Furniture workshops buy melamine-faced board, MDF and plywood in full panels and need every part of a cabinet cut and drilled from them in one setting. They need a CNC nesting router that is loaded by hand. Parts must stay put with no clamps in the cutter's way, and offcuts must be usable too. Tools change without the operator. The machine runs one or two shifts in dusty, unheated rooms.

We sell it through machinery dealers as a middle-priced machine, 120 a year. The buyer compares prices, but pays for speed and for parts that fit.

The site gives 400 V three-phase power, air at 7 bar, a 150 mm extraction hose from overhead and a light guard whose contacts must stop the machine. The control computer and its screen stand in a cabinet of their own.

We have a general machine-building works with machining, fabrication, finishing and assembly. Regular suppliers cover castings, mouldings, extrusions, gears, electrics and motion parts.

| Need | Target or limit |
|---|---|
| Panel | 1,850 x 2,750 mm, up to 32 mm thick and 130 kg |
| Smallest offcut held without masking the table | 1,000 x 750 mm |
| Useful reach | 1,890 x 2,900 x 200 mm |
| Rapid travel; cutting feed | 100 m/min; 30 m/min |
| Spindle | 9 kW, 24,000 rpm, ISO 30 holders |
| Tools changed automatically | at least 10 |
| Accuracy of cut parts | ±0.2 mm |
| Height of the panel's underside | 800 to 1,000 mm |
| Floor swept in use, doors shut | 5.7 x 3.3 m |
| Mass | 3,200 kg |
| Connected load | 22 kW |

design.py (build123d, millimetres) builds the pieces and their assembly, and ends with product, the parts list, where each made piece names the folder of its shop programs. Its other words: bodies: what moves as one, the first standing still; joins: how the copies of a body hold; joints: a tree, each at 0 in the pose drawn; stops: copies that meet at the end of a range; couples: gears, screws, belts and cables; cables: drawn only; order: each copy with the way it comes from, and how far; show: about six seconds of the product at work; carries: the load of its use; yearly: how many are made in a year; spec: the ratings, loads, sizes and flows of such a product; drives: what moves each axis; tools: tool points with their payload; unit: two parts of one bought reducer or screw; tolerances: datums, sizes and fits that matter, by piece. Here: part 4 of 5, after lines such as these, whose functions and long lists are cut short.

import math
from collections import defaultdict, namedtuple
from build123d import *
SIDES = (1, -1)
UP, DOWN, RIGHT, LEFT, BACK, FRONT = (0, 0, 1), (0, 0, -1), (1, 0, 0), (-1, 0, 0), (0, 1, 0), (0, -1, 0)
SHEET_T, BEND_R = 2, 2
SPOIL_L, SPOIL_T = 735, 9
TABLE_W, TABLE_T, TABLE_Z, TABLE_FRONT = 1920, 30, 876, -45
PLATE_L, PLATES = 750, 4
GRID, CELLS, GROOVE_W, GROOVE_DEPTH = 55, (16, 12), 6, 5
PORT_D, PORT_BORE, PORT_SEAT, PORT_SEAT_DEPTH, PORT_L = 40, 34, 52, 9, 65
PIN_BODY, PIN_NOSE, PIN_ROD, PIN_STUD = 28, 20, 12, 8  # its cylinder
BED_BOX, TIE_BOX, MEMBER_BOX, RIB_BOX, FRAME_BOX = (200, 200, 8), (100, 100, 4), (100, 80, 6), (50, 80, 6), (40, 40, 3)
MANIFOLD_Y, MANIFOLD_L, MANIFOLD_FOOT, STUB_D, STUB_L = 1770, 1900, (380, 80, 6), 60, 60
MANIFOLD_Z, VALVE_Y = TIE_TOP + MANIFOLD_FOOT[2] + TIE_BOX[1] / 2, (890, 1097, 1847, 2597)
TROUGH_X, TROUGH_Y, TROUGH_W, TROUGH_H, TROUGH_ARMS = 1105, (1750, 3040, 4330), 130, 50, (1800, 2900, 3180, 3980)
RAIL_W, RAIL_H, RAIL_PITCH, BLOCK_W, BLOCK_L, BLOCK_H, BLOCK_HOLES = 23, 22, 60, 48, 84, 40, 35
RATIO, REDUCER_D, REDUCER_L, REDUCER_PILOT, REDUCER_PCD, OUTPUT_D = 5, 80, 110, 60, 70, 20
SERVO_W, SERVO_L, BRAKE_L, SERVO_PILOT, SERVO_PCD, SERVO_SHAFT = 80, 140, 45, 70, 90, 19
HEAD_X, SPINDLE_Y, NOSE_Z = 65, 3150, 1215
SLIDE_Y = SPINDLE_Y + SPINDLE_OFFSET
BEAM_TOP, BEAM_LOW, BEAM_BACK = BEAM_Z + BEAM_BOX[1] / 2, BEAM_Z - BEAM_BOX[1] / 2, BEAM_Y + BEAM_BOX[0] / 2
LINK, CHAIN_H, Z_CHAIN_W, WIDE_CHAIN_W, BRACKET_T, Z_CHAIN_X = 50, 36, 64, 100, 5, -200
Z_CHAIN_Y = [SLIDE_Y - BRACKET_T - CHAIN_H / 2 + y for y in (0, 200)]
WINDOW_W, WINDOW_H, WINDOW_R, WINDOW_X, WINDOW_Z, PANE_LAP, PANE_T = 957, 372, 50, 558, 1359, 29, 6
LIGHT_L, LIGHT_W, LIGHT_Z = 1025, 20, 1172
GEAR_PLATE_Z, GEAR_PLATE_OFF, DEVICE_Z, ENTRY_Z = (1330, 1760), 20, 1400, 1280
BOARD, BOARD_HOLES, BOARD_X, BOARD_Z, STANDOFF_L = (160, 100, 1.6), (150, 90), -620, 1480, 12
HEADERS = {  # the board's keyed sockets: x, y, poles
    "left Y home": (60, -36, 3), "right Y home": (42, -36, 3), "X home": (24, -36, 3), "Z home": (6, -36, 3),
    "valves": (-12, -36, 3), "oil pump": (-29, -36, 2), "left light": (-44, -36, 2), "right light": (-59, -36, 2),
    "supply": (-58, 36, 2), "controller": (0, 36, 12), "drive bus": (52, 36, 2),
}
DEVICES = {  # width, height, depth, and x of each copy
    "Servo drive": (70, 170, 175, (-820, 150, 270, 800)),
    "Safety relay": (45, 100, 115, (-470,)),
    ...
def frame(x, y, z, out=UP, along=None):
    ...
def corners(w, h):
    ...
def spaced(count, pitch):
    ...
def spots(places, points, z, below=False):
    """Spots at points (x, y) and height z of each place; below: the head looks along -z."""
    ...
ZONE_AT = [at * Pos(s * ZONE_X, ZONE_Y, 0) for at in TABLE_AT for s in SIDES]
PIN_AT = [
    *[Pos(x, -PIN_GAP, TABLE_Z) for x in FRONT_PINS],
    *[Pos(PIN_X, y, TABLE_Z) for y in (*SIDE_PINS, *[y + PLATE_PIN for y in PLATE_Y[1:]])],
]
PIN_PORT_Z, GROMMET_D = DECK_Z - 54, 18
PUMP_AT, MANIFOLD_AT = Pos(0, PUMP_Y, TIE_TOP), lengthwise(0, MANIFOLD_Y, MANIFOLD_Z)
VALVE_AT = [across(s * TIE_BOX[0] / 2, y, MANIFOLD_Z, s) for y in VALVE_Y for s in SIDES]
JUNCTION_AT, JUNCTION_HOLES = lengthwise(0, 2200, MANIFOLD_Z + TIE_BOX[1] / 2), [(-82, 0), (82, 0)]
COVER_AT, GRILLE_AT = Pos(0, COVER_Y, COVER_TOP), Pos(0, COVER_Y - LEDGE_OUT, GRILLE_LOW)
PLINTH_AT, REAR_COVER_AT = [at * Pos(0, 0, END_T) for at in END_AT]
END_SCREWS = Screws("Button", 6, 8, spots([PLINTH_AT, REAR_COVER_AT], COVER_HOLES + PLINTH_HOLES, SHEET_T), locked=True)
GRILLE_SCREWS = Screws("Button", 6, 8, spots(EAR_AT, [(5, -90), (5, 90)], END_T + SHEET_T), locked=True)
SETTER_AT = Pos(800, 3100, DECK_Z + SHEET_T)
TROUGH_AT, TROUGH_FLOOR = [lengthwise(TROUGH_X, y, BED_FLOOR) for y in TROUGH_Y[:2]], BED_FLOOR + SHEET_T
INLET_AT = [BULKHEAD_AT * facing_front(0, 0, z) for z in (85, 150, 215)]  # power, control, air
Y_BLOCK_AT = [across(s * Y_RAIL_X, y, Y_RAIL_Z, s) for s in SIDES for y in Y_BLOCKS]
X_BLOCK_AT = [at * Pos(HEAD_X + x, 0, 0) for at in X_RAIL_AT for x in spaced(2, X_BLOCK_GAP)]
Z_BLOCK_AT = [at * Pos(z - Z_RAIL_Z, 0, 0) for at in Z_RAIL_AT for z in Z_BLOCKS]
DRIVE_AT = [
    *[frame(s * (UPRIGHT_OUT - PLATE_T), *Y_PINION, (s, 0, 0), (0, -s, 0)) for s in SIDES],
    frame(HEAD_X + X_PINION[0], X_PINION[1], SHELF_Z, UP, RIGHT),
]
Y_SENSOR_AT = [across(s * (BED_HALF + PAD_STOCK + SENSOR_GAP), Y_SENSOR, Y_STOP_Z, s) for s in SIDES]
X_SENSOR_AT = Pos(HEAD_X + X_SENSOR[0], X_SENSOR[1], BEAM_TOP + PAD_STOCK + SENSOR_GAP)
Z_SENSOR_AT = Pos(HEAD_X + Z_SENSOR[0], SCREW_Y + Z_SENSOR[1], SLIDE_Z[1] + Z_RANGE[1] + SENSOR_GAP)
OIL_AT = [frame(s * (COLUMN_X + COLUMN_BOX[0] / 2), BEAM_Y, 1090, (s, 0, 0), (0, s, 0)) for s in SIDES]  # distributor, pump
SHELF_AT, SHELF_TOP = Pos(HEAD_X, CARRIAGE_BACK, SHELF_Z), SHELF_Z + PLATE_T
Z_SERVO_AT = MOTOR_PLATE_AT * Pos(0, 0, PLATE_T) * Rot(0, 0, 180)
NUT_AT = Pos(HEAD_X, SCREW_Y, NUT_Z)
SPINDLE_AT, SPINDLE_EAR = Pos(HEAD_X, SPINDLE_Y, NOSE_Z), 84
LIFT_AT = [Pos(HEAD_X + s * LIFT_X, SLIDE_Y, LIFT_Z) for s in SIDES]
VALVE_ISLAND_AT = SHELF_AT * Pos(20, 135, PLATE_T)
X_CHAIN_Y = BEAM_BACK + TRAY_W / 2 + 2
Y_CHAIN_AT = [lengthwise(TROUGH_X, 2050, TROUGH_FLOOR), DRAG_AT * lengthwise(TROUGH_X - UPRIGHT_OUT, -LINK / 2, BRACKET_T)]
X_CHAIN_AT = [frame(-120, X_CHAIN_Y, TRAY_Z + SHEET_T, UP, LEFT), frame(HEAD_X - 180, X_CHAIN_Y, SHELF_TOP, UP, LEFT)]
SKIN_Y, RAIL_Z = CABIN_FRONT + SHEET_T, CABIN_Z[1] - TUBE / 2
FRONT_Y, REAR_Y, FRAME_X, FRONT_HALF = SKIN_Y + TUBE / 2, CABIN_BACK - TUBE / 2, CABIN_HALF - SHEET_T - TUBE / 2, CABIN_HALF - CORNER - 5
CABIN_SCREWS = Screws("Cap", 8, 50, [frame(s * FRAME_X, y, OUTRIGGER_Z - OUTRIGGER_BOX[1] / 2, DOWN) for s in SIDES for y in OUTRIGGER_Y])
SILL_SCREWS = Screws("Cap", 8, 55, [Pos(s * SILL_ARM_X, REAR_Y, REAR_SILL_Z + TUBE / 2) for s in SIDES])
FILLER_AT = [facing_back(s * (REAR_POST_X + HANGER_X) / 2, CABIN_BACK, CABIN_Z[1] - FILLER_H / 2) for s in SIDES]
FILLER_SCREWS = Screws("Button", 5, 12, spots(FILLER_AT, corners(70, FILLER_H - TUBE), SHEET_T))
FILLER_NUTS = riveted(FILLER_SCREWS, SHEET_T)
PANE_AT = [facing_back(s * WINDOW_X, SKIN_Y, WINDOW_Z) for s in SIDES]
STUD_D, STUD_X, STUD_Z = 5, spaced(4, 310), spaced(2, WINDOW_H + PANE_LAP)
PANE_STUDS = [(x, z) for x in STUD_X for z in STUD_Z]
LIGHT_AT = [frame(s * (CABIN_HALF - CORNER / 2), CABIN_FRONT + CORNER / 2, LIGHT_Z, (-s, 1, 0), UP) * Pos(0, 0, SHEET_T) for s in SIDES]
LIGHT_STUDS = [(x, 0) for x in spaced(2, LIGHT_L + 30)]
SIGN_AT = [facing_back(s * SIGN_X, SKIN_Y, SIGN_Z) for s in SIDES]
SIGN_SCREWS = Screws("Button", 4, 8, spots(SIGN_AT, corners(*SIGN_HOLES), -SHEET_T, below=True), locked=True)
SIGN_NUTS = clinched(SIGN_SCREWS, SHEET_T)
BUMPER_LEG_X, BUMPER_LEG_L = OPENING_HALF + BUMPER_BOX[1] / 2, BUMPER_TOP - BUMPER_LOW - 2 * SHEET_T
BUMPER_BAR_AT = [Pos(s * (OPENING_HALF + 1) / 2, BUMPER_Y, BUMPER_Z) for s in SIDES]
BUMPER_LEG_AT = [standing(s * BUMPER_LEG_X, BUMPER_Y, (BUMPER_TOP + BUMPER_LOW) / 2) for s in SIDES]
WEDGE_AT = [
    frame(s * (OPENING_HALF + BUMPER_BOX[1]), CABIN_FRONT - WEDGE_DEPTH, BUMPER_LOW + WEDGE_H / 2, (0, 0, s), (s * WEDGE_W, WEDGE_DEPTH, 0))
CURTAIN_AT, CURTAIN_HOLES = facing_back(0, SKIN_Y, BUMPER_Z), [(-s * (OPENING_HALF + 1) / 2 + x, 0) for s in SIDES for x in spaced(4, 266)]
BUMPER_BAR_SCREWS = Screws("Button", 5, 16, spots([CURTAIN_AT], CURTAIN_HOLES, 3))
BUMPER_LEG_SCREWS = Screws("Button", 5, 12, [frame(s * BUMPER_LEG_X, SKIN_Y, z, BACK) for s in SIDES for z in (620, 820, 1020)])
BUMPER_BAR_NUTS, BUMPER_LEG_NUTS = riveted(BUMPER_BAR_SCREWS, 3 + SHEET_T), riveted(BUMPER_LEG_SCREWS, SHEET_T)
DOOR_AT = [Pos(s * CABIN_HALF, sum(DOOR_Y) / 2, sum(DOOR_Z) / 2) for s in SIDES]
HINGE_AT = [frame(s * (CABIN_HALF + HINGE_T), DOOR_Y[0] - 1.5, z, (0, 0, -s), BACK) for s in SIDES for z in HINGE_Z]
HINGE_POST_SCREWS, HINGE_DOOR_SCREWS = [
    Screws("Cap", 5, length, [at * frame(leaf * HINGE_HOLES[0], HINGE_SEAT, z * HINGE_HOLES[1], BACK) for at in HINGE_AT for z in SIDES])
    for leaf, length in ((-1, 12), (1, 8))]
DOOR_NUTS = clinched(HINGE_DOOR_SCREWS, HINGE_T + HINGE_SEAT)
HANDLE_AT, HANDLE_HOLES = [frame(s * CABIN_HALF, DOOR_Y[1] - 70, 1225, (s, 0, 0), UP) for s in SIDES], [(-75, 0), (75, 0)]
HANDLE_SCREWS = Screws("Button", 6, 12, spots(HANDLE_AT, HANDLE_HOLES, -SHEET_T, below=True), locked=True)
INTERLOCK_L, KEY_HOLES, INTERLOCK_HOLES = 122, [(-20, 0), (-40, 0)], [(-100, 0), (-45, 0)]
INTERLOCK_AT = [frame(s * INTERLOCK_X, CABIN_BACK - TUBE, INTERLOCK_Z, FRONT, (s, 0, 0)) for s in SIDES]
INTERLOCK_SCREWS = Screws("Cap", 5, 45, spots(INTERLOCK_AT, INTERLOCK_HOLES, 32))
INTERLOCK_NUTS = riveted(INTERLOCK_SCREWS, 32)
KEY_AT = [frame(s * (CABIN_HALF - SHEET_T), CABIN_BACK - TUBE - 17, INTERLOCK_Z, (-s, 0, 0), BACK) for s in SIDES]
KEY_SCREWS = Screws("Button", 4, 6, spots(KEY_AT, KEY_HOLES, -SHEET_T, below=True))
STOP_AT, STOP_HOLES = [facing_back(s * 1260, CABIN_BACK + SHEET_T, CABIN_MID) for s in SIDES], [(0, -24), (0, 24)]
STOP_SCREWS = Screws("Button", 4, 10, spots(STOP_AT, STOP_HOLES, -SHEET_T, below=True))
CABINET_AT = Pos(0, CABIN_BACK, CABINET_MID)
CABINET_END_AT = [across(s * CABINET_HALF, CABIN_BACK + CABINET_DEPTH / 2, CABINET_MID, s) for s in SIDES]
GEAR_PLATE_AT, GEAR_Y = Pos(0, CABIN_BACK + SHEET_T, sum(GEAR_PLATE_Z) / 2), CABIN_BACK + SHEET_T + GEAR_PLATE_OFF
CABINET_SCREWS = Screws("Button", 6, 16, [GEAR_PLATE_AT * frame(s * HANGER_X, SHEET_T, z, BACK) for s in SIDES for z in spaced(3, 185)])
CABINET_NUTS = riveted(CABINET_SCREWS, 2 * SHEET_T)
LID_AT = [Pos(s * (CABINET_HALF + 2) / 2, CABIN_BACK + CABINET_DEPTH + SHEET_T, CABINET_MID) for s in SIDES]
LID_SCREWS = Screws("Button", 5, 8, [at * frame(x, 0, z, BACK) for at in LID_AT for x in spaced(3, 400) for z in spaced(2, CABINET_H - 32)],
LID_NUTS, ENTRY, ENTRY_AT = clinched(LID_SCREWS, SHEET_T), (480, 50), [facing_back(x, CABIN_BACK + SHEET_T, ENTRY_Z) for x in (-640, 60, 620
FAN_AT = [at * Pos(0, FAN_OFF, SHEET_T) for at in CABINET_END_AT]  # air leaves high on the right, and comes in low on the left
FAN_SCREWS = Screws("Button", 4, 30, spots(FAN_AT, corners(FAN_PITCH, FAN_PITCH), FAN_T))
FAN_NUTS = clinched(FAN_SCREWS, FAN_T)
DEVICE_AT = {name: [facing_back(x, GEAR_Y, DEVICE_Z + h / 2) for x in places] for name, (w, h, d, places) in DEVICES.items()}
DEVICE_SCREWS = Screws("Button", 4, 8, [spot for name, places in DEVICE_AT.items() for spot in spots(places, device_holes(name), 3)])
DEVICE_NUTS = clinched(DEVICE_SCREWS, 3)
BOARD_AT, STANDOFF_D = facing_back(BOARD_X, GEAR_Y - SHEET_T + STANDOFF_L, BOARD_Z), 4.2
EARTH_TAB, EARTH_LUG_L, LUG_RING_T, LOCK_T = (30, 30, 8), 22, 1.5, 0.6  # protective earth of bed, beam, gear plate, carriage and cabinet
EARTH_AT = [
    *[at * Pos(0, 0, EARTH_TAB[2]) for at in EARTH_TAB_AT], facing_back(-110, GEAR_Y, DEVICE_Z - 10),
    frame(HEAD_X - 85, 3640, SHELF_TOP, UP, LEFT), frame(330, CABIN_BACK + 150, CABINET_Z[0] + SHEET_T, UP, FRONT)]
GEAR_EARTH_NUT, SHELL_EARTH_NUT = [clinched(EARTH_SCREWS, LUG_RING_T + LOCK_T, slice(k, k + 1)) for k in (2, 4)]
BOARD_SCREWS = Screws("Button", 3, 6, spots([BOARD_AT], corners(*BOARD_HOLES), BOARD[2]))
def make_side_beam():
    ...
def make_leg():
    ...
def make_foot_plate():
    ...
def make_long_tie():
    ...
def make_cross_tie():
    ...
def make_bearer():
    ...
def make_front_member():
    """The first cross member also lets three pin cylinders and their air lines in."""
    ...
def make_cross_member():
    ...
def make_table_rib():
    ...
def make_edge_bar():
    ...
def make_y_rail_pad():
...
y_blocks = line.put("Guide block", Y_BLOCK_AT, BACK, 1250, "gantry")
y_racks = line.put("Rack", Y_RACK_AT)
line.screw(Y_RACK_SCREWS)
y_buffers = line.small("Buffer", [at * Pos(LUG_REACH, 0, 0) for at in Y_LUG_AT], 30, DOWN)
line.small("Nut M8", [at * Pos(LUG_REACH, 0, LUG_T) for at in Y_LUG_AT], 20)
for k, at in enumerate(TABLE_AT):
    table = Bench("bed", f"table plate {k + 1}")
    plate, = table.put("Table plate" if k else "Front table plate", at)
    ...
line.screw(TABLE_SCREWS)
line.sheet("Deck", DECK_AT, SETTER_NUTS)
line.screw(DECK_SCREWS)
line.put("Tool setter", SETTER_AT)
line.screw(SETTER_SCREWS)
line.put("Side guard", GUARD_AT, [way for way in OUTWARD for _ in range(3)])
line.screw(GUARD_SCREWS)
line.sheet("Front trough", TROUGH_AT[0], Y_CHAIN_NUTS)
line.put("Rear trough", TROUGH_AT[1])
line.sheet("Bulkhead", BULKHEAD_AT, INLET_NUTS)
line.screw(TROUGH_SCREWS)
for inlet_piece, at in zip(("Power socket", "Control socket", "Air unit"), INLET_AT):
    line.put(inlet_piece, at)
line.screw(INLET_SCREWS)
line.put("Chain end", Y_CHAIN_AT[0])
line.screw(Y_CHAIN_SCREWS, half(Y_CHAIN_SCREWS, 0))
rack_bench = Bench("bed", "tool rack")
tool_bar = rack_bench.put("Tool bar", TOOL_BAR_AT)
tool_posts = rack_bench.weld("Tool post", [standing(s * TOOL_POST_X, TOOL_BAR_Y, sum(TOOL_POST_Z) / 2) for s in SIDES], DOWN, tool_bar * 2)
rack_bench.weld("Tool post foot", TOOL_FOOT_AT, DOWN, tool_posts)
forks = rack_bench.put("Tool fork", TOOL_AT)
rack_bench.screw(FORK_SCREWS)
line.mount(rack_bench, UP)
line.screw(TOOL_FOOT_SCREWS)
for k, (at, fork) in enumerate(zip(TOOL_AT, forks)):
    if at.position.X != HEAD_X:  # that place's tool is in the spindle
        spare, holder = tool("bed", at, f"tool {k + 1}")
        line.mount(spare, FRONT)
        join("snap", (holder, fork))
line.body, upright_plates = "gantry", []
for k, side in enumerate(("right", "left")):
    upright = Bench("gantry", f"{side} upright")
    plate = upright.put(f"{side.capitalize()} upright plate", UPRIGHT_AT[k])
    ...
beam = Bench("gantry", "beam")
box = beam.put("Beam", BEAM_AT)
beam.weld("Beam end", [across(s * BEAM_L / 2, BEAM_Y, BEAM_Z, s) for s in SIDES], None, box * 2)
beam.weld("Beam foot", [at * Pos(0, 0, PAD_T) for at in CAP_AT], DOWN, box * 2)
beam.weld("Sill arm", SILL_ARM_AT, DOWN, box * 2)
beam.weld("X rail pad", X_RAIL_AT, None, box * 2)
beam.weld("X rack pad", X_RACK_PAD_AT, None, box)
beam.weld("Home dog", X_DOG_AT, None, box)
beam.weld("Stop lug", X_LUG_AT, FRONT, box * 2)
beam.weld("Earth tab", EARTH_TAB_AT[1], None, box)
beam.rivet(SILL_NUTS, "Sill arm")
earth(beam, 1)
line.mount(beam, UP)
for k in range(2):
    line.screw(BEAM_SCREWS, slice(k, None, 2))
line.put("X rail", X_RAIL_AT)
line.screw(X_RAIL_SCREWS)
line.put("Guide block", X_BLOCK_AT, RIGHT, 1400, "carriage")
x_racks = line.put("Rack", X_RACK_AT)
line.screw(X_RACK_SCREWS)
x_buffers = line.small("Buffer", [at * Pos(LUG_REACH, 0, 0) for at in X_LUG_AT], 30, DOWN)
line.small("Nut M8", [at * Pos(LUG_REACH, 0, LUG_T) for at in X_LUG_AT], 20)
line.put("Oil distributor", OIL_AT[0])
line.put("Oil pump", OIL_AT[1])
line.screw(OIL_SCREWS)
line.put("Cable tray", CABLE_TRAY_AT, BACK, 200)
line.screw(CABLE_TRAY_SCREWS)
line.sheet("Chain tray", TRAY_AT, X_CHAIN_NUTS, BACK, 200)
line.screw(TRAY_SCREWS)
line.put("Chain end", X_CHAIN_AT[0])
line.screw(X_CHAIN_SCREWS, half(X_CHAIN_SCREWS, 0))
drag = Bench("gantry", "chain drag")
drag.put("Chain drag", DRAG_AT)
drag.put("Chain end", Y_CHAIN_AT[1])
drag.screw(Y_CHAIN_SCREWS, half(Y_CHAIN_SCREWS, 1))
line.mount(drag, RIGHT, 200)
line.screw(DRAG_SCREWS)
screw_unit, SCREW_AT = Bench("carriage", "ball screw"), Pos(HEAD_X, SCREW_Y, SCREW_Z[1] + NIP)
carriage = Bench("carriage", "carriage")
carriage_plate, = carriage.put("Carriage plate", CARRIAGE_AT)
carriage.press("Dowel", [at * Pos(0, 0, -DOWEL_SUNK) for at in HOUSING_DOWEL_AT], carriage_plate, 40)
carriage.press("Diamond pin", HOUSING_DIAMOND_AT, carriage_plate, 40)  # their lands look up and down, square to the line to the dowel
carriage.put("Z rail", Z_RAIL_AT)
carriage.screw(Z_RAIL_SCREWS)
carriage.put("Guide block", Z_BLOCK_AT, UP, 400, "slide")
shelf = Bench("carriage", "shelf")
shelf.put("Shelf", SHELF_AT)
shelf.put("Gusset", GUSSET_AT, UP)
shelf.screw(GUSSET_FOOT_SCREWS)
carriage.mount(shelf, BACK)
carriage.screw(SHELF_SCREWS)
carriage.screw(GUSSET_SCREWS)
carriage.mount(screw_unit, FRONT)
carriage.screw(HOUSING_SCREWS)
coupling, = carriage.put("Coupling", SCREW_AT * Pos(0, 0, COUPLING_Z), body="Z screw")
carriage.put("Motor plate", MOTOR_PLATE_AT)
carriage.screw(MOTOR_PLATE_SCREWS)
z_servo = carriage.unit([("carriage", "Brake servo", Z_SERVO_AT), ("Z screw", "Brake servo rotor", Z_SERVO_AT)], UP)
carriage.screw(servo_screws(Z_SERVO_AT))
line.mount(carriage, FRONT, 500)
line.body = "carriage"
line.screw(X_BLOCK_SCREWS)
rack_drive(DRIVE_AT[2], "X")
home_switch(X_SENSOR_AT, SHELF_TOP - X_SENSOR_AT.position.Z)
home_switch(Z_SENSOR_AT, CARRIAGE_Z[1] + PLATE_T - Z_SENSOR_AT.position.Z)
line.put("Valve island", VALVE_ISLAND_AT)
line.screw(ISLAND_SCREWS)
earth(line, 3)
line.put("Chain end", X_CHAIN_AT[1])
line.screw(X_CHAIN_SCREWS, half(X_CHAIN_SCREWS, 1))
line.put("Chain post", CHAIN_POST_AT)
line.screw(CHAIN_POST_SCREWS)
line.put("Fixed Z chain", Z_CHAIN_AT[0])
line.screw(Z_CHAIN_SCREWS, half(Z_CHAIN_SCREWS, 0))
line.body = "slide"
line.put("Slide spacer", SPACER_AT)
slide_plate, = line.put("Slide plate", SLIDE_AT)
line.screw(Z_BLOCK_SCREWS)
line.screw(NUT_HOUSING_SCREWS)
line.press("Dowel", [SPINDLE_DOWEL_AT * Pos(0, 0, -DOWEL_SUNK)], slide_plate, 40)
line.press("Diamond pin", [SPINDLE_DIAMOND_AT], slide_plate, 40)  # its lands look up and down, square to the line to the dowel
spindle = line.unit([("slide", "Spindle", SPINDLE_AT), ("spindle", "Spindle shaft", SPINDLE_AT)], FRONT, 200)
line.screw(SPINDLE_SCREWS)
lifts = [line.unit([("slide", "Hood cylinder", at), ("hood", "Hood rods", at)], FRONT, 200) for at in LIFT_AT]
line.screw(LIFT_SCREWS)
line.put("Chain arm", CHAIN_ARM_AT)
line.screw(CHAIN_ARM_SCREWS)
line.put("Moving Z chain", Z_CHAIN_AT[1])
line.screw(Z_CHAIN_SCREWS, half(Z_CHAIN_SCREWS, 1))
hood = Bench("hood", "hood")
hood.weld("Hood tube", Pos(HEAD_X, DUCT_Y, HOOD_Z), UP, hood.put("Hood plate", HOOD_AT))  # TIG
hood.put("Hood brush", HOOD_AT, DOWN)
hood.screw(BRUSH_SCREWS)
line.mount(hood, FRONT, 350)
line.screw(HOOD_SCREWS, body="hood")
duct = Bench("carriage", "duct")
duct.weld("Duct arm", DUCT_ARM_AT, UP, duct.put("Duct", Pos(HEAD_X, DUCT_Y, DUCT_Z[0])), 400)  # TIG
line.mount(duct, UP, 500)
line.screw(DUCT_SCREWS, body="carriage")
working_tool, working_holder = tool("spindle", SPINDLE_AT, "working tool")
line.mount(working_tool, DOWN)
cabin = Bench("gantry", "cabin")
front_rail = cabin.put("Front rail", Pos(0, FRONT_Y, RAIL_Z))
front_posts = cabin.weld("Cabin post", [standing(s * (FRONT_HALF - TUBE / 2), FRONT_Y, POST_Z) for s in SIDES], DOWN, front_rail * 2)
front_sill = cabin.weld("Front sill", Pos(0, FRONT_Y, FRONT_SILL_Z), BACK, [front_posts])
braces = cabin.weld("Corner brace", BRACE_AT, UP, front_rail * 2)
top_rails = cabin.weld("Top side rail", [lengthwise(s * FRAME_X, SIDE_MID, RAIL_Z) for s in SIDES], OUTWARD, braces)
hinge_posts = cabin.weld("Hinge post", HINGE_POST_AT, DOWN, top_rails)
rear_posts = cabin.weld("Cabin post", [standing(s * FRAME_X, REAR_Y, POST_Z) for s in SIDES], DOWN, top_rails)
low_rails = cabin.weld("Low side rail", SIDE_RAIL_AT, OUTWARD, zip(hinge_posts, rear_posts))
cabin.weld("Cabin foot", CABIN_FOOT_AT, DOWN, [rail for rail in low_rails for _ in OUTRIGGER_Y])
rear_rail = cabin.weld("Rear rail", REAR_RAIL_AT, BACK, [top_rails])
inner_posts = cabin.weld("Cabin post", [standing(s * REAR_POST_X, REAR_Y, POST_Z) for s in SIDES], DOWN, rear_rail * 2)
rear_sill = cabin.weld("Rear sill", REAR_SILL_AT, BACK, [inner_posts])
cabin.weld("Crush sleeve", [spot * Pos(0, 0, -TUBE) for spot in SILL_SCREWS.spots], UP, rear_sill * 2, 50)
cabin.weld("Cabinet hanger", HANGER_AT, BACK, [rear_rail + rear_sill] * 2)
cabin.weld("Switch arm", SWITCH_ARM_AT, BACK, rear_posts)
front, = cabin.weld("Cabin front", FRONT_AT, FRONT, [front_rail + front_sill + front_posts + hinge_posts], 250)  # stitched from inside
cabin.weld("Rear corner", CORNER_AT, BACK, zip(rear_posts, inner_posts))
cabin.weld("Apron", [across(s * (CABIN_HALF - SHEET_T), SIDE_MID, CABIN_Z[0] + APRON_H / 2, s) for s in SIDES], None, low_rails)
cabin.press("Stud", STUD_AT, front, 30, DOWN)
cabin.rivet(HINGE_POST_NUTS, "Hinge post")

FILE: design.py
cabin.rivet(FILLER_NUTS, "Rear rail", "Rear sill")
cabin.rivet(INTERLOCK_NUTS, "Switch arm")
cabin.rivet(CABINET_NUTS, "Cabinet hanger")
cabin.put("Pane", PANE_AT)
cabin.put("Pane strip", spots(PANE_AT, [(0, z) for z in STUD_Z], PANE_T))
cabin.put("Light strip", LIGHT_AT, None, 25)
cabin.small("Nut M5", spots(PANE_AT, PANE_STUDS, PANE_T + SHEET_T) + spots(LIGHT_AT, LIGHT_STUDS, 3), 20)
for k, at in enumerate(SIGN_AT):
    cabin.sheet("Sign plate", at, share(SIGN_NUTS, k))
cabin.screw(SIGN_SCREWS)
cabin.put("Rear filler", FILLER_AT)
cabin.screw(FILLER_SCREWS)
interlocks = cabin.put("Door interlock", INTERLOCK_AT)
cabin.screw(INTERLOCK_SCREWS)
for at in STOP_AT:
    cabin.unit([("gantry", "Stop box", at), ("gantry", "Stop button", at)], BACK)
cabin.screw(STOP_SCREWS)
for k, s in enumerate(SIDES):
    bumper, leg_at = Bench("gantry", f"bumper leg {k + 1}"), BUMPER_LEG_AT[k]
    leg = bumper.put("Bumper leg", leg_at)
    bumper.weld("Bumper cap", [Pos(leg_at.position) * frame(0, 0, z * BUMPER_LEG_L / 2, (0, 0, z), RIGHT) for z in SIDES], None, leg * 2)
    bumper.weld("Bumper foot", WEDGE_AT[k], OUTWARD[k], leg)
    bumper.rivet(share(BUMPER_LEG_NUTS, k), "Bumper leg")
    cabin.mount(bumper, FRONT)
    bar = Bench("gantry", f"bumper bar {k + 1}")
    bar.put("Bumper bar", BUMPER_BAR_AT[k])
    bar.rivet(share(BUMPER_BAR_NUTS, k), "Bumper bar")
    cabin.mount(bar, FRONT, 150)
cabin.screw(BUMPER_LEG_SCREWS)
cabin.put("Chip curtain", CURTAIN_AT)
cabin.screw(BUMPER_BAR_SCREWS)
line.body = "gantry"
line.mount(cabin, UP, 1700)
for k in range(2):
    line.screw(CABIN_SCREWS, half(CABIN_SCREWS, k))
line.screw(SILL_SCREWS)

DOORS, door_parts = ("right door", "left door"), []
for k, body in enumerate(DOORS):
    leaf = Bench(body, body)
    pan, = leaf.put(body.capitalize(), DOOR_AT[k])
    leaf.clinch(share(DOOR_NUTS, k), pan)
    hinges = [leaf.unit([("gantry", "Fixed leaf", at), (body, "Door leaf", at)], OUTWARD[k]) for at in HINGE_AT[2 * k:2 * k + 2]]
    leaf.screw(HINGE_DOOR_SCREWS, half(HINGE_DOOR_SCREWS, k))
    leaf.put("Door handle", HANDLE_AT[k])
    leaf.screw(HANDLE_SCREWS, half(HANDLE_SCREWS, k))
    key, = leaf.put("Door key", KEY_AT[k])
    leaf.screw(KEY_SCREWS, half(KEY_SCREWS, k))
    line.mount(leaf, OUTWARD[k], 150)
    line.screw(HINGE_POST_SCREWS, half(HINGE_POST_SCREWS, k))
    door_parts.append((key, interlocks[k], hinges[0]))

# The switchgear is mounted and wired on its plate, and the cabinet is hung on the cabin's back.
gear = Bench("gantry", "gear plate")
gear_plate, = gear.put("Gear plate", GEAR_PLATE_AT)
gear.press("Standoff", spots([BOARD_AT], corners(*BOARD_HOLES), -STANDOFF_L), gear_plate, 20, DOWN)
gear.clinch(DEVICE_NUTS, gear_plate)
gear.clinch(GEAR_EARTH_NUT, gear_plate)
earth(gear, 2)
gear.put("Interface board", BOARD_AT)
gear.screw(BOARD_SCREWS)
for device_name, device_places in DEVICE_AT.items():
    gear.put(device_name, device_places)
gear.screw(DEVICE_SCREWS)
cabinet = Bench("gantry", "cabinet")
shell, = cabinet.put("Cabinet shell", CABINET_AT)
cabinet.clinch(LID_NUTS, shell)
cabinet.clinch(SHELL_EARTH_NUT, shell)
for k, end in enumerate(cabinet.weld("Cabinet end", CABINET_END_AT, None, [shell] * 2)):
    cabinet.clinch(share(FAN_NUTS, k), end)
cabinet.press("Cable entry", ENTRY_AT, shell)  # its groove snaps over the sheet
earth(cabinet, 4, (0, 0.8, 0.6), 220)
cabinet.mount(gear, BACK, 350)
line.mount(cabinet, BACK)
line.screw(CABINET_SCREWS)
line.put("Filter fan", FAN_AT)
line.screw(FAN_SCREWS)
line.put("Cabinet lid", LID_AT, BACK)
line.screw(LID_SCREWS)

# Last, the bed's end covers and what lies on the table.
line.body = "bed"
line.put("Plinth", PLINTH_AT)
line.put("Grille panel", GRILLE_AT, FRONT)
line.screw(GRILLE_SCREWS)
line.put("End cover", COVER_AT, FRONT, 200)
line.put("Rear cover", REAR_COVER_AT)
line.screw(END_SCREWS)
gaskets = line.put("Zone gasket", [at * Pos(0, 0, -GROOVE_DEPTH) for at in ZONE_AT], UP, 15)
boards = line.put("Spoilboard", [Pos(0, (k + 0.5) * SPOIL_L, TABLE_Z) for k in range(PLATES)], UP, 25)
panel, = line.put("Panel", Pos(0, 0, TABLE_Z + SPOIL_T), UP, 15)
# At work the vacuum holds boards and panel down
join("rests", *zip(boards, ["Front table plate-1", "Table plate-1", "Table plate-2", "Table plate-3"]), *[(panel, board) for board in boards])


# ---------------------------------------------------------------- cables and hoses
# Hoses have worm clips, pipes push-in fittings, and cables ties at the trays and at each chain's ends; all are left off
CABLES = []
Y_BEND, X_BEND, Z_BEND = 3765, -730, 2000  # where each energy chain begins to turn, when parked
RISER_X, RISER_Y, RISER_Z, TOP_LANE = 1310, 3190, 815, 1745
POWER, MOTOR, SIGNAL, AIR, OIL, HOSE = "black rubber", "#d9731a plastic", "#596066 plastic", "#1e6fd0 plastic", "#d8d0b0 plastic", "#7d8387 plastic"
SAFETY, EARTH = "#e8c21a plastic", "green plastic"


def cable(d, finish, *route):
    """The route names a body, then the corners that lie on it. A corner is bent to 3.2 diameters, or to the radius that follows its x, y, z."""
    stations = []
    for item in route:
        if isinstance(item, str):
            body = item
        else:
            x, y, z, radius = (*item, 3.2 * d)[:4]
            stations.append((body, Vector(x, y, z), radius))
    ways = [(b[1] - a[1]).normalized() for a, b in zip(stations, stations[1:])]
    points = [(*stations[0][:2], ways[0])]
    for (body, corner, radius), before, after in zip(stations[1:], ways, ways[1:]):
        reach = radius * math.tan(math.radians(before.get_angle(after)) / 2)
        points += [(body, corner - before * reach, before), (body, corner + after * reach, after)]
    points.append((*stations[-1][:2], ways[-1]))
    points = points[:1] + [b for a, b in zip(points, points[1:]) if (b[1] - a[1]).length > 0.5]
    CABLES.append({"d": d, "finish": finish, "through": [[body, [round(v, 1) for v in at], [round(v, 3) + 0 for v in way]] for body, at, way in points]})

def point(place, x=0, y=0, z=0):
    return (place * Pos(x, y, z)).position


def plug(place, local, way, lead):
    """A cable's end on a part, and the corner that lies so far out from it."""
    return [point(place, *local), point(place, *(Vector(local) + Vector(way) * lead))]


def y_chain(lane):
    """From the trough round the bend, up beside the right upright, and outward at the riser's foot."""
    x, out, low, high = TROUGH_X + lane, RISER_X + lane, TROUGH_FLOOR + CHAIN_H / 2, point(Y_CHAIN_AT[1]).Z + CHAIN_H / 2
    bend = (high - low) / 2
    return ["bed", (x, Y_BEND + bend, low, bend), (x, Y_BEND + bend, high, bend),
            "gantry", (x, point(Y_CHAIN_AT[1], 2 * LINK).Y, high), (x, RISER_Y, high), (x, RISER_Y, RISER_Z), (out, RISER_Y, RISER_Z)]


def x_chain(lane, layer):
    y, low, high = X_CHAIN_Y + lane, point(X_CHAIN_AT[0]).Z + CHAIN_H / 2 - layer, SHELF_TOP + CHAIN_H / 2 + layer
    bend = (high - low) / 2
    return [(-30, y, low), (X_BEND - bend, y, low, bend), (X_BEND - bend, y, high, bend), "carriage", (HEAD_X - 280, y, high)]


def z_chain(lane, start):
    x, (front, back) = HEAD_X + Z_CHAIN_X + lane, Z_CHAIN_Y
    bend = (back - front) / 2
    return [(x, back, start), (x, back, Z_BEND + bend, bend), (x, front, Z_BEND + bend, bend), "slide", (x, front, 1760)]


def terminal(name, index=0, dx=0):
    """From the lower terminals of a device down to the height of the cable entries."""
    x = DEVICES[name][3][index] + dx
    return ["gantry", (x, GEAR_Y + 55, DEVICE_Z), (x, GEAR_Y + 55, ENTRY_Z)]


def header(name, lead=70):
    x, y, _ = HEADERS[name]
    return plug(BOARD_AT, (x, y, BOARD[2] + 9), UP, lead)


def from_board(name, lead=70):
    end, corner = header(name, lead)
    return ["gantry", end, corner, (corner.X, corner.Y, ENTRY_Z)]


def along_beam(start, y, x):
    """Out of the cabinet, and along the beam's back to x."""
    return [*start, (start[-1][0], y, ENTRY_Z), (x, y, ENTRY_Z)]


def to_carriage(start, lane, layer):
    """Out of the cabinet and through the X chain."""
    x, y = start[-1][0], X_CHAIN_Y + lane
    turn = [(80, y, ENTRY_Z)] if x > 100 else [(30, y, ENTRY_Z), (30, y, point(X_CHAIN_AT[0]).Z + CHAIN_H / 2 - layer)]
    return [*start, (x, y, ENTRY_Z), *turn, *x_chain(lane, layer)]


def on_shelf(lane, layer, x):
    return x, X_CHAIN_Y + lane, SHELF_TOP + CHAIN_H / 2 + layer


def reverse(route):
    """The same way from its other end."""
    runs = []
    for item in route:
        runs.append([item]) if isinstance(item, str) else runs[-1].append(item)
    return [item for body, *run in runs[::-1] for item in (body, *run[::-1])]


def inlet_lead(index, lane, dx=0, lead=40):
    """From a socket's terminals down into the trough."""
    end, corner = plug(INLET_AT[index], (dx, 0, -30), DOWN, lead)
    return ["bed", end, corner, (TROUGH_X + lane, 2010, TROUGH_FLOOR + CHAIN_H / 2)]


def under_bed(x, y, inner, z):
    """Down through the trough's floor, under the skirt and the tie, and up inside the bed."""
    return [(x, y, 140), (inner, y, 140), (inner, y, z)]


def through_y_chain(lane, y, start):
    """From a terminal in the cabinet to the fixed end of the Y chain."""
    out = RISER_X + lane
    return [*along_beam(start, y, out), (out, y, RISER_Z), *reverse(y_chain(lane))]


# Supply (5 x 10), control, the light guard's contacts and air, and the pump's cable on its way back
cable(20, POWER, *through_y_chain(-12, 3700, terminal("Main breaker")), *reverse(inlet_lead(0, -12, lead=45)))
cable(7, SAFETY, *through_y_chain(20.5, 3745, terminal("Safety relay")), *reverse(inlet_lead(1, 20.5, 9, 55)))
cable(12, SIGNAL, *through_y_chain(10, 3722, from_board("controller", 110)), *reverse(inlet_lead(1, 10, 6)))
pump_box = point(PUMP_AT, 60, PUMP_BOX[1], 380)
cable(12, POWER, *through_y_chain(-33, 3680, terminal("Contactor", 1)), (TROUGH_X - 33, 1950, TROUGH_FLOOR + CHAIN_H / 2), *under_bed(TROUGH_X - 33, 1950, 700, 340),
      (700, pump_box.Y, 340), (700, pump_box.Y, pump_box.Z), pump_box)
ISLAND_BACK = [point(VALVE_ISLAND_AT, x, 35, 20) for x in (-25, 25)]
cable(10, AIR, *inlet_lead(2, 30), *y_chain(30), (RISER_X + 30, X_CHAIN_Y + 36, RISER_Z), (RISER_X + 30, X_CHAIN_Y + 36, ENTRY_Z - 20), (80, X_CHAIN_Y + 36, ENTRY_Z - 20),
      *x_chain(36, 7), on_shelf(36, 7, ISLAND_BACK[1].X), (ISLAND_BACK[1].X, 3560, ISLAND_BACK[1].Z), ISLAND_BACK[1])

# Protective earth: from the inlet to the bed and to the gear plate, from there to the cabinet and the beam, and from the beam to the carriage
bed_lug, beam_lug, cabinet_lug, shelf_lug, shell_lug = [point(at, 0, -EARTH_LUG_L, 3.6) for at in EARTH_AT]
end, corner = plug(INLET_AT[0], (-14, 0, -30), DOWN, 110)
cable(6, EARTH, "bed", end, corner, *under_bed(corner.X, corner.Y, bed_lug.X, bed_lug.Z))
below_lug = ["gantry", cabinet_lug, (cabinet_lug.X, cabinet_lug.Y, ENTRY_Z)]
cable(6, EARTH, *reverse([*through_y_chain(41, 3738, below_lug), *reverse(inlet_lead(0, 41, 14))]))
cable(6, EARTH, *below_lug, (cabinet_lug.X, shell_lug.Y, ENTRY_Z), (cabinet_lug.X, shell_lug.Y, shell_lug.Z), shell_lug)
cable(6, EARTH, *along_beam(below_lug, beam_lug.Y, beam_lug.X), beam_lug)
cable(6, EARTH, *to_carriage(["gantry", beam_lug, (beam_lug.X, beam_lug.Y, ENTRY_Z)], 34, -7), on_shelf(34, -7, shelf_lug.X), (shelf_lug.X, 3695, shelf_lug.Z), shelf_lug)

# Servos: motor and encoder cable
for n, (d, finish, dx) in enumerate(((10, MOTOR, -15), (7, SIGNAL, 15))):
    for s, drive_at, index in zip(SIDES, DRIVE_AT, (3, 0)):
        x, y, z = servo_plugs(SERVO_L)[n]
        socket, lane_y = point(drive_at, x, y - PLUG / 2, REDUCER_L + z), 3694 + 14 * n
        cable(d, finish, *along_beam(terminal("Servo drive", index, dx), lane_y, socket.X), (socket.X, lane_y, RISER_Z), (socket.X, socket.Y, RISER_Z), socket)
    x, y, z = servo_plugs(SERVO_L)[n]
    end, corner = plug(DRIVE_AT[2], (x, y - PLUG / 2, REDUCER_L + z), FRONT, 45)
    lane, side = 20 - 11 * n, corner.X + 75 + 15 * n
    cable(d, finish, *to_carriage(terminal("Servo drive", 1, dx), lane, -7), on_shelf(lane, -7, side), (side, X_CHAIN_Y + lane, end.Z), (side, corner.Y, end.Z), corner, end)
    x, y, z = servo_plugs(SERVO_L + BRAKE_L)[n]
    end, lane = point(Z_SERVO_AT, x, y - PLUG / 2, z), 8 + 12 * n
    cable(d, finish, *to_carriage(terminal("Servo drive", 2, dx), lane, 7), on_shelf(lane, 7, end.X), (end.X, X_CHAIN_Y + lane, end.Z), end)

# Spindle, and the air for its drawbar and for the hood
for (d, finish, dx), lane, z_lane, (x, y, z) in zip(((14, MOTOR, -30), (7, SIGNAL, 30)), (-34, -19), (-19, -7), SPINDLE_PLUGS):
    end, run, turn_x = point(SPINDLE_AT, x, y, z), HEAD_X + Z_CHAIN_X + z_lane, HEAD_X - 85 + lane
    height = on_shelf(lane, 7, 0)[2]
    cable(d, finish, *to_carriage(terminal("Inverter", 0, dx), lane, 7), on_shelf(lane, 7, turn_x), (turn_x, 3570, height), (run, 3480, height), *z_chain(z_lane, height),
          (run, Z_CHAIN_Y[0], end.Z, 3 * d), (run, end.Y, end.Z), end)
LIFT_PORTS = [point(LIFT_AT[1], -18, Z_CHAIN_Y[0] - SLIDE_Y, z) for z in (20, 200)]  # raises, lowers
for z_lane, dy, end in zip((1, 8, 15), (20, 0, -20), (point(SPINDLE_AT, *SPINDLE_PLUGS[2]), *LIFT_PORTS)):
    start, run = point(VALVE_ISLAND_AT, -42, dy, 22), HEAD_X + Z_CHAIN_X + z_lane
    ahead = [(run, end.Y, end.Z)] * (abs(end.Y - Z_CHAIN_Y[0]) > 1)
    cable(6, AIR, "carriage", start, (run, start.Y, start.Z), *z_chain(z_lane, start.Z), (run, Z_CHAIN_Y[0], end.Z), *ahead, end)
cable(6, AIR, "slide", *plug(LIFT_AT[1], (0, -34, LIFT_L), UP, 115), *plug(LIFT_AT[0], (0, -34, LIFT_L), UP, 115)[::-1])
left, right = [plug(at, (0, -68, 20), FRONT, 60) for at in LIFT_AT[::-1]]
cable(6, AIR, "slide", *left, left[1] + Vector(0, 0, 320), right[1] + Vector(0, 0, 320), *right[::-1])

# Switches, valves, lights and oil pump
SWITCH_TAIL = (0, 0, 110)
cable(7, SIGNAL, *to_carriage(from_board("valves"), -5, 7), on_shelf(-5, 7, 10), (10, 3545, ISLAND_BACK[0].Z), (ISLAND_BACK[0].X, 3545, ISLAND_BACK[0].Z), ISLAND_BACK[0])
for name, at, lane in (("X home", X_SENSOR_AT, -4), ("Z home", Z_SENSOR_AT, -14)):
    end, corner = plug(at, SWITCH_TAIL, UP, 40)
    cable(5, SIGNAL, *to_carriage(from_board(name), lane, -7), on_shelf(lane, -7, end.X), (end.X, X_CHAIN_Y + lane, corner.Z), corner, end)
for k, (s, side) in enumerate(zip(SIDES, ("right", "left"))):
    end, corner = plug(Y_SENSOR_AT[k], SWITCH_TAIL, UP, 50)
    cable(5, SIGNAL, *along_beam(from_board(f"{side} Y home"), end.Y, corner.X), corner, end)
    end, corner = plug(LIGHT_AT[k], (LIGHT_L / 2 - 30, 0, 14), UP, 25)
    cable(5, SIGNAL, *along_beam(from_board(f"{side} light"), 3666, corner.X), (corner.X, 3620, ENTRY_Z), (corner.X, 3620, RAIL_Z - 30), (corner.X, corner.Y, RAIL_Z - 30), corner, end)
    end, corner = plug(INTERLOCK_AT[k], (-INTERLOCK_L, 0, 16), LEFT, 40)
    cable(5, SAFETY, *along_beam(terminal("Safety relay", 0, 8 * s), 3732, corner.X), (corner.X, REAR_Y, ENTRY_Z), (corner.X, REAR_Y, end.Z), corner, end)
    end, corner = plug(STOP_AT[k], (0, 0, 0), DOWN, 52)
    cable(5, SAFETY, *along_beam(terminal("Safety relay", 0, 16 * s), corner.Y, end.X), corner, end)
end = point(OIL_AT[1], 25, 15, 85)
cable(6, SIGNAL, *along_beam(from_board("oil pump"), 3674, end.X), (end.X, end.Y, ENTRY_Z), end)

# Oil: from the pump to the distributor, and on to both uprights, the carriage and the slide
feed, inflow, outlets = point(OIL_AT[1], -25, 15, 60), point(OIL_AT[0], 0, 15, 13), [point(OIL_AT[0], x, -35, 13) for x in spaced(4, 24)]
OIL_Y, OIL_Z = BEAM_BACK + 14, ENTRY_Z - 55
cable(6, OIL, "gantry", feed, (feed.X, feed.Y, OIL_Z), (feed.X, OIL_Y, OIL_Z), (-feed.X, OIL_Y, OIL_Z), (-feed.X, inflow.Y, OIL_Z), (-feed.X, inflow.Y, 1140), (inflow.X, inflow.Y, 1140), inflow)
for s, outlet, block_at in zip(SIDES, outlets[2:][::-1], Y_BLOCK_AT[1::2]):
    nipple, drop = point(block_at, BLOCK_L / 2, 0, 30), outlet.Z - 45 + 15 * s
    over = [(outlet.X, 3700, drop), (outlet.X, 3700, OIL_Z + 10), (-1060, 3700, OIL_Z + 10)] if s < 0 else [(outlet.X, 3700, drop), (1060, 3700, drop)]
    cable(4, OIL, "gantry", outlet, (outlet.X, outlet.Y, drop), *over, (s * 1060, 3700, 800), (s * 1060, 3797, 800), (s * 1060, 3797, nipple.Z), (nipple.X, 3797, nipple.Z), nipple)
CAP_X, PORT_H, STUB = BLOCK_L / 2 - 6, 30, 13


def side_port(block_at, side, end=-1):
    """A port in the side of a block's end cap. Each port has its metering nipple, and a tee where the pipe runs on."""
    return plug(block_at, (end * CAP_X, side * (BLOCK_W / 2 - 1), PORT_H), (0, side, 0), STUB)


def oil_to_shelf(outlet, x, z, lane):
    y = X_CHAIN_Y + lane
    return ["gantry", outlet, (outlet.X, outlet.Y, z), (x, outlet.Y, z), (x, y, z), (x, y, ENTRY_Z - 20), (80, y, ENTRY_Z - 20), *x_chain(lane, -7)]


nipple, low = point(X_BLOCK_AT[2], -BLOCK_L / 2, 0, PORT_H), on_shelf(0, -7, 0)[2]
cable(4, OIL, *oil_to_shelf(outlets[1], 1240, 990, -30), on_shelf(-30, -7, -90), (-90, 3620, low), (-200, 3560, low), (-200, nipple.Y, low), (-200, nipple.Y, nipple.Z), nipple)
nipple, run = side_port(Z_BLOCK_AT[1], 1)[0], HEAD_X + Z_CHAIN_X + 22
cable(4, OIL, *oil_to_shelf(outlets[0], 1250, 980, -22), on_shelf(-22, -7, -75), (-75, 3560, low), (run, 3500, low), *z_chain(22, low),
      (run, Z_CHAIN_Y[0], nipple.Z), (run, nipple.Y, nipple.Z), nipple)
for body, blocks, sides in (("gantry", Y_BLOCK_AT, (-1, 1)), ("carriage", X_BLOCK_AT, (1, -1)), ("slide", Z_BLOCK_AT, (1, -1))):
    for a, b, side in zip(blocks[::2], blocks[1::2], sides):
        cable(4, OIL, body, *side_port(a, side, 1), *side_port(b, side, 1 if body == "gantry" else -1)[::-1])
cable(4, OIL, "carriage", side_port(X_BLOCK_AT[2], -1)[0], side_port(X_BLOCK_AT[0], 1)[0])
left, right, ahead = side_port(Z_BLOCK_AT[1], -1), side_port(Z_BLOCK_AT[3], 1), Vector(0, -33, 0)
cable(4, OIL, "slide", *left, left[1] + ahead, right[1] + ahead, *right[::-1])
(end, corner), flange = side_port(Z_BLOCK_AT[0], -1, 1), point(NUT_AT, -30.5, 5, -6)
cable(4, OIL, "slide", end, corner, (corner.X, corner.Y, flange.Z), flange)


def link(d, finish, lane, a, b):
    """A lead in the cabinet, between the upper terminals of two devices, each (name, index, dx)."""
    ends = [(DEVICES[name][3][index] + dx, GEAR_Y + 12 + 9 * lane, DEVICE_Z + DEVICES[name][1]) for name, index, dx in (a, b)]
    top = max(z for _, _, z in ends) + 50 if abs(ends[0][0] - ends[1][0]) < 200 else TOP_LANE
    cable(d, finish, "gantry", ends[0], (*ends[0][:2], top), (*ends[1][:2], top), ends[1])


BREAKER, DRIVES_ON, CONTROL_BRANCH, SERVO_BRANCH = ("Main breaker", 0), ("Contactor", 0), ("Branch breaker", 0), ("Branch breaker", 1)
link(12, POWER, 0, (*BREAKER, -20), (*DRIVES_ON, 15))
link(8, POWER, 2, (*BREAKER, 20), ("Motor breaker", 0, 10))
link(8, POWER, 4, ("Motor breaker", 0, -10), ("Contactor", 1, 0))
link(7, POWER, 3, (*BREAKER, 0), (*CONTROL_BRANCH, -15))
link(5, POWER, 5, (*CONTROL_BRANCH, 0), ("Phase monitor", 0, 0))
link(5, POWER, 4, (*CONTROL_BRANCH, 15), ("Power supply", 0, 20))
link(10, POWER, 1, (*DRIVES_ON, 0), ("Inverter", 0, -50))
link(8, POWER, 2, ("Inverter", 0, 50), ("Braking resistor", 0, 0))
link(7, POWER, 5, (*DRIVES_ON, -15), (*SERVO_BRANCH, 0))
for index, (lane, dx) in enumerate(((2, -15), (3, 15), (4, 15), (0, 15))):
    link(7, POWER, lane, (*SERVO_BRANCH, dx), ("Servo drive", index, -20))
link(4, SIGNAL, 0, ("Power supply", 0, -20), ("Safety relay", 0, 10))
link(4, SIGNAL, 8, ("Safety relay", 0, -10), (*DRIVES_ON, 15))
link(4, SIGNAL, 6, ("Safety relay", 0, 0), ("Phase monitor", 0, 0))
link(4, SIGNAL, 8, ("Servo drive", 1, 0), ("Contactor", 1, 0))  # a drive's spare output starts the pump
link(4, SIGNAL, 9, ("Power supply", 0, 0), ("Servo drive", 2, 0))  # 24 V for the brake
BUS = [("Servo drive", 0), ("Servo drive", 1), ("Servo drive", 2), ("Inverter", 0), ("Servo drive", 3)]
for a, b in zip(BUS, BUS[1:]):
    link(5, "#6a3fa0 plastic", 12, (*a, 22), (*b, 8))
    link(4, SAFETY, 14, (*a, 22), (*b, 8))  # passes on the order to brake
link(4, SAFETY, 7, ("Safety relay", 0, 10), (*BUS[0], 0))  # from the relay's prompt contacts
for name, (device, index), dx, d, finish in (("supply", ("Power supply", 0), -20, 6, POWER), ("drive bus", BUS[0], 8, 5, "#6a3fa0 plastic")):
    (end, corner), x = header(name), DEVICES[device][3][index] + dx
    cable(d, finish, "gantry", end, corner, (corner.X, corner.Y, 1640), (x, corner.Y, 1640), (x, corner.Y, DEVICE_Z + DEVICES[device][1]))
for s, at in zip(SIDES, FAN_AT):
    end, corner = plug(at, (0, 0, 0), DOWN, 50)
    x, y = DEVICES["Power supply"][3][0] + 8 * s, GEAR_Y + 90
    cable(4, SIGNAL, "gantry", end, corner, (corner.X, corner.Y, TOP_LANE + 20), (x, y, TOP_LANE + 20), (x, y, DEVICE_Z + DEVICES["Power supply"][1]))

# In the bed: vacuum hoses, the junction box's leads, and the stop pins' air line
cable(STUB_D + 8, HOSE, "bed", *plug(PUMP_AT, PUMP_PORT, BACK, 62), *plug(manifold_ends[0], (0, 0, TIE_BOX[2] + STUB_D), UP, 62)[::-1])
LEAD_Z = MANIFOLD_Z + 140
for valve_at, zone_at, (x, y) in zip(VALVE_AT, ZONE_AT, JUNCTION_PORTS):
    outlet, port = point(valve_at, 0, 0, VALVE_L), point(zone_at, 0, 0, -GROOVE_DEPTH - PORT_L)
    aside = [(port.X, outlet.Y, outlet.Z)] * (port.Y != outlet.Y)
    cable(PORT_D + 6, HOSE, "bed", outlet, *aside, (port.X, port.Y, outlet.Z), port)
    coil, socket = point(valve_at, 0, 0, 45) + Vector(0, 0, 52), point(JUNCTION_AT, x, y, JUNCTION_H)
    cable(5, SIGNAL, "bed", coil, (coil.X, coil.Y, LEAD_Z), (socket.X, socket.Y, LEAD_Z), socket)
setter, socket = point(SETTER_AT), point(JUNCTION_AT, *JUNCTION_PORTS[8], JUNCTION_H)
cable(5, SIGNAL, "bed", setter, (setter.X, setter.Y, 800), (700, setter.Y, 800), (700, setter.Y, LEAD_Z + 20), (socket.X, socket.Y, LEAD_Z + 20), socket)
end, corner = plug(INLET_AT[2], (-7, -5, -30), DOWN, 125)
socket = point(JUNCTION_AT, *JUNCTION_PORTS[9], JUNCTION_H)
cable(5, SIGNAL, "bed", end, corner, *under_bed(TROUGH_X - 30, corner.Y, 650, LEAD_Z + 30), (socket.X, socket.Y, LEAD_Z + 30), socket)
(end, corner), trunk = plug(INLET_AT[1], (-6, 0, -30), DOWN, 85), point(JUNCTION_AT, -40, -30, 17)
cable(10, SIGNAL, "bed", end, corner, *under_bed(TROUGH_X - 38, corner.Y, 600, trunk.Z), (300, trunk.Y, trunk.Z), trunk)
end, corner = plug(INLET_AT[2], (-7, 5, -30), DOWN, 145)
PIN_LINE_X, PIN_LINE_Z = -700, 735
start = [end, corner, *under_bed(TROUGH_X - 40, corner.Y, 560, PIN_LINE_Z - 30), (PIN_LINE_X + 30, corner.Y, PIN_LINE_Z - 30)]
for at in PIN_AT[:2:-1]:
    port = point(at, PIN_BODY / 2, 0, PIN_PORT_Z - TABLE_Z)
    way_in = [(PIN_LINE_X, port.Y, PIN_LINE_Z), (PIN_LINE_X, port.Y, port.Z), port]
    cable(6, AIR, "bed", *start, *way_in)
    start = [port + Vector(0, 0, 12), (PIN_LINE_X + 25, port.Y, port.Z + 12), (PIN_LINE_X + 25, port.Y, PIN_LINE_Z)]
start = start[:1] + [(port.X + 60, port.Y, port.Z + 12)]
for at in PIN_AT[:3]:
    way_in, way_out = [plug(at, (x, PIN_BODY / 2 - 0.3, PIN_PORT_Z - TABLE_Z), BACK, 80) for x in (-3, 3)]
    cable(6, AIR, "bed", *start, *way_in[::-1])
    start = way_out


def copies(name, piece):
    return [place * piece for place in PLACES[name]]


if __name__ == "__main__":
    assembly = Compound(children=[
        *copies("Side beam", make_side_beam()),  # Side beam
        *copies("Front member", make_front_member()),  # Front member
        *copies("Cross member", make_cross_member()),  # Cross member
        *copies("Table rib", make_table_rib()),  # Table rib
        *copies("Leg", make_leg()),  # Leg
        *copies("Long tie", make_long_tie()),  # Long tie
        *copies("Cross tie", make_cross_tie()),  # Cross tie
        *copies("Bearer", make_bearer()),  # Bearer
        *copies("Foot plate", make_foot_plate()),  # Foot plate
        *copies("Trough arm", make_trough_arm()),  # Trough arm
        *copies("Edge bar", make_edge_bar()),  # Edge bar
        *copies("Y rail pad", make_y_rail_pad()),  # Y rail pad
        *copies("Y rack pad", make_y_rack_pad()),  # Y rack pad
        *copies("Home dog", make_home_dog()),  # Home dog
        *copies("Stop lug", make_stop_lug()),  # Stop lug
        *copies("End plate", make_end_plate()),  # End plate
        *copies("Cover ear", make_cover_ear()),  # Cover ear
        *copies("Earth tab", make_earth_tab()),  # Earth tab
        *copies("Earth lug", make_earth_lug()),  # Earth lug
        *copies("Lock washer", make_lock_washer()),  # Lock washer
        *copies("Rivet nut M10", make_rivet_nut(10)),  # Rivet nut M10
        *copies("Rivet nut M6", make_rivet_nut(6)),  # Rivet nut M6
        *copies("Grommet", make_grommet()),  # Grommet
        *copies("Levelling foot", make_levelling_foot()),  # Levelling foot
        *copies("Nut M20", make_nut_m20()),  # Nut M20
        *copies("Manifold", make_manifold()),  # Manifold
        *copies("Manifold cap", make_manifold_cap()),  # Manifold cap
        *copies("Manifold inlet", make_manifold_inlet()),  # Manifold inlet
        *copies("Hose stub", make_hose_stub()),  # Hose stub
        *copies("Manifold foot", make_manifold_foot()),  # Manifold foot

        *copies("Closed rivet nut M6", make_closed_rivet_nut(6)),  # Closed rivet nut M6
        *copies("Zone valve", make_zone_valve()),  # Zone valve
        *copies("Junction box", make_junction_box()),  # Junction box
        *copies("Vacuum pump", make_vacuum_pump()),  # Vacuum pump
        *copies("Skirt", make_skirt()),  # Skirt
        *copies("Ribbed lock washer M4", make_ribbed_lock_washer(4)),  # Ribbed lock washer M4
        *copies("Ribbed lock washer M5", make_ribbed_lock_washer(5)),  # Ribbed lock washer M5
        *copies("Ribbed lock washer M6", make_ribbed_lock_washer(6)),  # Ribbed lock washer M6
        *copies("Y rail", make_y_rail()),  # Y rail
        *copies("Guide block", make_guide_block()),  # Guide block
        *copies("Rack", make_rack()),  # Rack
        *copies("Buffer", make_buffer()),  # Buffer
        *copies("Nut M8", make_nut_m8()),  # Nut M8
        *copies("Front table plate", make_front_table_plate()),  # Front table plate
        *copies("Port sleeve", make_port_sleeve()),  # Port sleeve
        *copies("Pin cylinder", make_pin_cylinder()),  # Pin cylinder
        *copies("Pin rod", make_pin_rod()),  # Pin rod
        *copies("Stop pin", make_stop_pin()),  # Stop pin
        *copies("Table plate", make_table_plate()),  # Table plate
        *copies("Deck", make_deck()),  # Deck
        *copies("Clinch nut M4", make_clinch_nut(4)),  # Clinch nut M4
        *copies("Tool setter", make_tool_setter()),  # Tool setter
        *copies("Side guard", make_side_guard()),  # Side guard
        *copies("Front trough", make_front_trough()),  # Front trough
        *copies("Clinch nut M5", make_clinch_nut(5)),  # Clinch nut M5
        *copies("Rear trough", make_rear_trough()),  # Rear trough
        *copies("Bulkhead", make_bulkhead()),  # Bulkhead
        *copies("Power socket", make_power_socket()),  # Power socket
        *copies("Control socket", make_control_socket()),  # Control socket
        *copies("Air unit", make_air_unit()),  # Air unit
        *copies("Chain end", make_chain_end()),  # Chain end
        *copies("Tool bar", make_tool_bar()),  # Tool bar
        *copies("Tool post", make_tool_post()),  # Tool post
        *copies("Tool post foot", make_tool_post_foot()),  # Tool post foot
        *copies("Tool fork", make_tool_fork()),  # Tool fork
        *copies("Tool holder", make_tool_holder()),  # Tool holder
        *copies("Cutter", make_cutter()),  # Cutter
        *copies("Right upright plate", make_right_upright_plate()),  # Right upright plate
        *copies("Column", make_column()),  # Column
        *copies("Column cap", make_column_cap()),  # Column cap
        *copies("Outrigger", make_outrigger()),  # Outrigger
        *copies("Crush sleeve", make_crush_sleeve()),  # Crush sleeve
        *copies("Dowel", make_dowel()),  # Dowel
        *copies("Diamond pin", make_diamond_pin()),  # Diamond pin
        *copies("Thick washer", make_thick_washer()),  # Thick washer
        *copies("Drive mount", make_drive_mount()),  # Drive mount
        *copies("Reducer", make_reducer()),  # Reducer
        *copies("Reducer output", make_reducer_output()),  # Reducer output
        *copies("Reducer input", make_reducer_input()),  # Reducer input
        *copies("Pinion", make_pinion()),  # Pinion
        *copies("Pinion washer", make_pinion_washer()),  # Pinion washer
        *copies("Servo", make_servo()),  # Servo
        *copies("Servo rotor", make_servo_rotor()),  # Servo rotor
        *copies("Washer M8", make_washer_m8()),  # Washer M8
        *copies("Jack screw", make_jack_screw()),  # Jack screw
        *copies("Home switch", make_home_switch()),  # Home switch
        *copies("Switch nut", make_switch_nut()),  # Switch nut
        *copies("Left upright plate", make_left_upright_plate()),  # Left upright plate
        *copies("Beam", make_beam()),  # Beam
        *copies("Beam end", make_beam_end()),  # Beam end
        *copies("Beam foot", make_beam_foot()),  # Beam foot
        *copies("Sill arm", make_sill_arm()),  # Sill arm
        *copies("X rail pad", make_x_rail_pad()),  # X rail pad
        *copies("X rack pad", make_x_rack_pad()),  # X rack pad
        *copies("Rivet nut M8", make_rivet_nut(8)),  # Rivet nut M8
        *copies("X rail", make_x_rail()),  # X rail
        *copies("Oil distributor", make_oil_distributor()),  # Oil distributor
        *copies("Oil pump", make_oil_pump()),  # Oil pump
        *copies("Cable tray", make_cable_tray()),  # Cable tray
        *copies("Chain tray", make_chain_tray()),  # Chain tray
        *copies("Chain drag", make_chain_drag()),  # Chain drag
        *copies("Ball screw", make_ball_screw()),  # Ball screw
        *copies("Ball nut", make_ball_nut()),  # Ball nut
        *copies("Nut housing", make_nut_housing()),  # Nut housing
        *copies("Buffer ring", make_buffer_ring()),  # Buffer ring
        *copies("Bearing housing", make_bearing_housing()),  # Bearing housing
        *copies("Angular outer ring", make_outer_ring()),  # Angular outer ring
        *copies("Angular inner ring", make_inner_ring()),  # Angular inner ring
        *copies("Bearing cap", make_bearing_cap()),  # Bearing cap
        *copies("Bearing spacer", make_bearing_spacer()),  # Bearing spacer
        *copies("Floating outer ring", make_outer_ring()),  # Floating outer ring
        *copies("Floating inner ring", make_inner_ring()),  # Floating inner ring
        *copies("Lock nut", make_lock_nut()),  # Lock nut
        *copies("Carriage plate", make_carriage_plate()),  # Carriage plate
        *copies("Z rail", make_z_rail()),  # Z rail
        *copies("Shelf", make_shelf()),  # Shelf
        *copies("Gusset", make_gusset()),  # Gusset
        *copies("Coupling", make_coupling()),  # Coupling
        *copies("Motor plate", make_motor_plate()),  # Motor plate
        *copies("Brake servo", make_brake_servo()),  # Brake servo
        *copies("Brake servo rotor", make_servo_rotor()),  # Brake servo rotor
        *copies("Valve island", make_valve_island()),  # Valve island
        *copies("Chain post", make_chain_post()),  # Chain post
        *copies("Fixed Z chain", make_fixed_z_chain()),  # Fixed Z chain
        *copies("Slide spacer", make_slide_spacer()),  # Slide spacer
        *copies("Slide plate", make_slide_plate()),  # Slide plate
        *copies("Spindle", make_spindle()),  # Spindle
        *copies("Spindle shaft", make_spindle_shaft()),  # Spindle shaft
        *copies("Hood cylinder", make_hood_cylinder()),  # Hood cylinder
        *copies("Hood rods", make_hood_rods()),  # Hood rods
        *copies("Chain arm", make_chain_arm()),  # Chain arm
        *copies("Moving Z chain", make_moving_z_chain()),  # Moving Z chain
        *copies("Hood plate", make_hood_plate()),  # Hood plate
        *copies("Hood tube", make_hood_tube()),  # Hood tube
        *copies("Hood brush", make_hood_brush()),  # Hood brush
        *copies("Duct", make_duct()),  # Duct
        *copies("Duct arm", make_duct_arm()),  # Duct arm
        *copies("Front rail", make_front_rail()),  # Front rail
        *copies("Cabin post", make_cabin_post()),  # Cabin post
        *copies("Front sill", make_front_sill()),  # Front sill
        *copies("Corner brace", make_corner_brace()),  # Corner brace
        *copies("Top side rail", make_top_side_rail()),  # Top side rail
        *copies("Hinge post", make_hinge_post()),  # Hinge post
        *copies("Low side rail", make_low_side_rail()),  # Low side rail
        *copies("Cabin foot", make_cabin_foot()),  # Cabin foot
        *copies("Rear rail", make_rear_rail()),  # Rear rail
        *copies("Rear sill", make_rear_sill()),  # Rear sill
        *copies("Cabinet hanger", make_cabinet_hanger()),  # Cabinet hanger
        *copies("Switch arm", make_switch_arm()),  # Switch arm
        *copies("Cabin front", make_cabin_front()),  # Cabin front
        *copies("Rear corner", make_rear_corner()),  # Rear corner
        *copies("Apron", make_apron()),  # Apron
        *copies("Stud", make_stud()),  # Stud
        *copies("Rivet nut M5", make_rivet_nut(5)),  # Rivet nut M5
        *copies("Pane", make_pane()),  # Pane
        *copies("Pane strip", make_pane_strip()),  # Pane strip
        *copies("Light strip", make_light_strip()),  # Light strip
        *copies("Nut M5", make_nut_m5()),  # Nut M5
        *copies("Sign plate", make_sign_plate()),  # Sign plate
        *copies("Rear filler", make_rear_filler()),  # Rear filler
        *copies("Door interlock", make_door_interlock()),  # Door interlock
        *copies("Stop box", make_stop_box()),  # Stop box
        *copies("Stop button", make_stop_button()),  # Stop button
        *copies("Bumper leg", make_bumper_leg()),  # Bumper leg
        *copies("Bumper cap", make_bumper_cap()),  # Bumper cap
        *copies("Bumper foot", make_bumper_foot()),  # Bumper foot
        *copies("Bumper bar", make_bumper_bar()),  # Bumper bar
        *copies("Chip curtain", make_chip_curtain()),  # Chip curtain
        *copies("Right door", make_right_door()),  # Right door
        *copies("Fixed leaf", make_fixed_leaf()),  # Fixed leaf
        *copies("Door leaf", make_door_leaf()),  # Door leaf
        *copies("Door handle", make_door_handle()),  # Door handle
        *copies("Door key", make_door_key()),  # Door key
        *copies("Left door", make_left_door()),  # Left door
        *copies("Gear plate", make_gear_plate()),  # Gear plate
        *copies("Standoff", make_standoff()),  # Standoff
        *copies("Interface board", make_interface_board()),  # Interface board
        *copies("Servo drive", make_device("Servo drive")),  # Servo drive
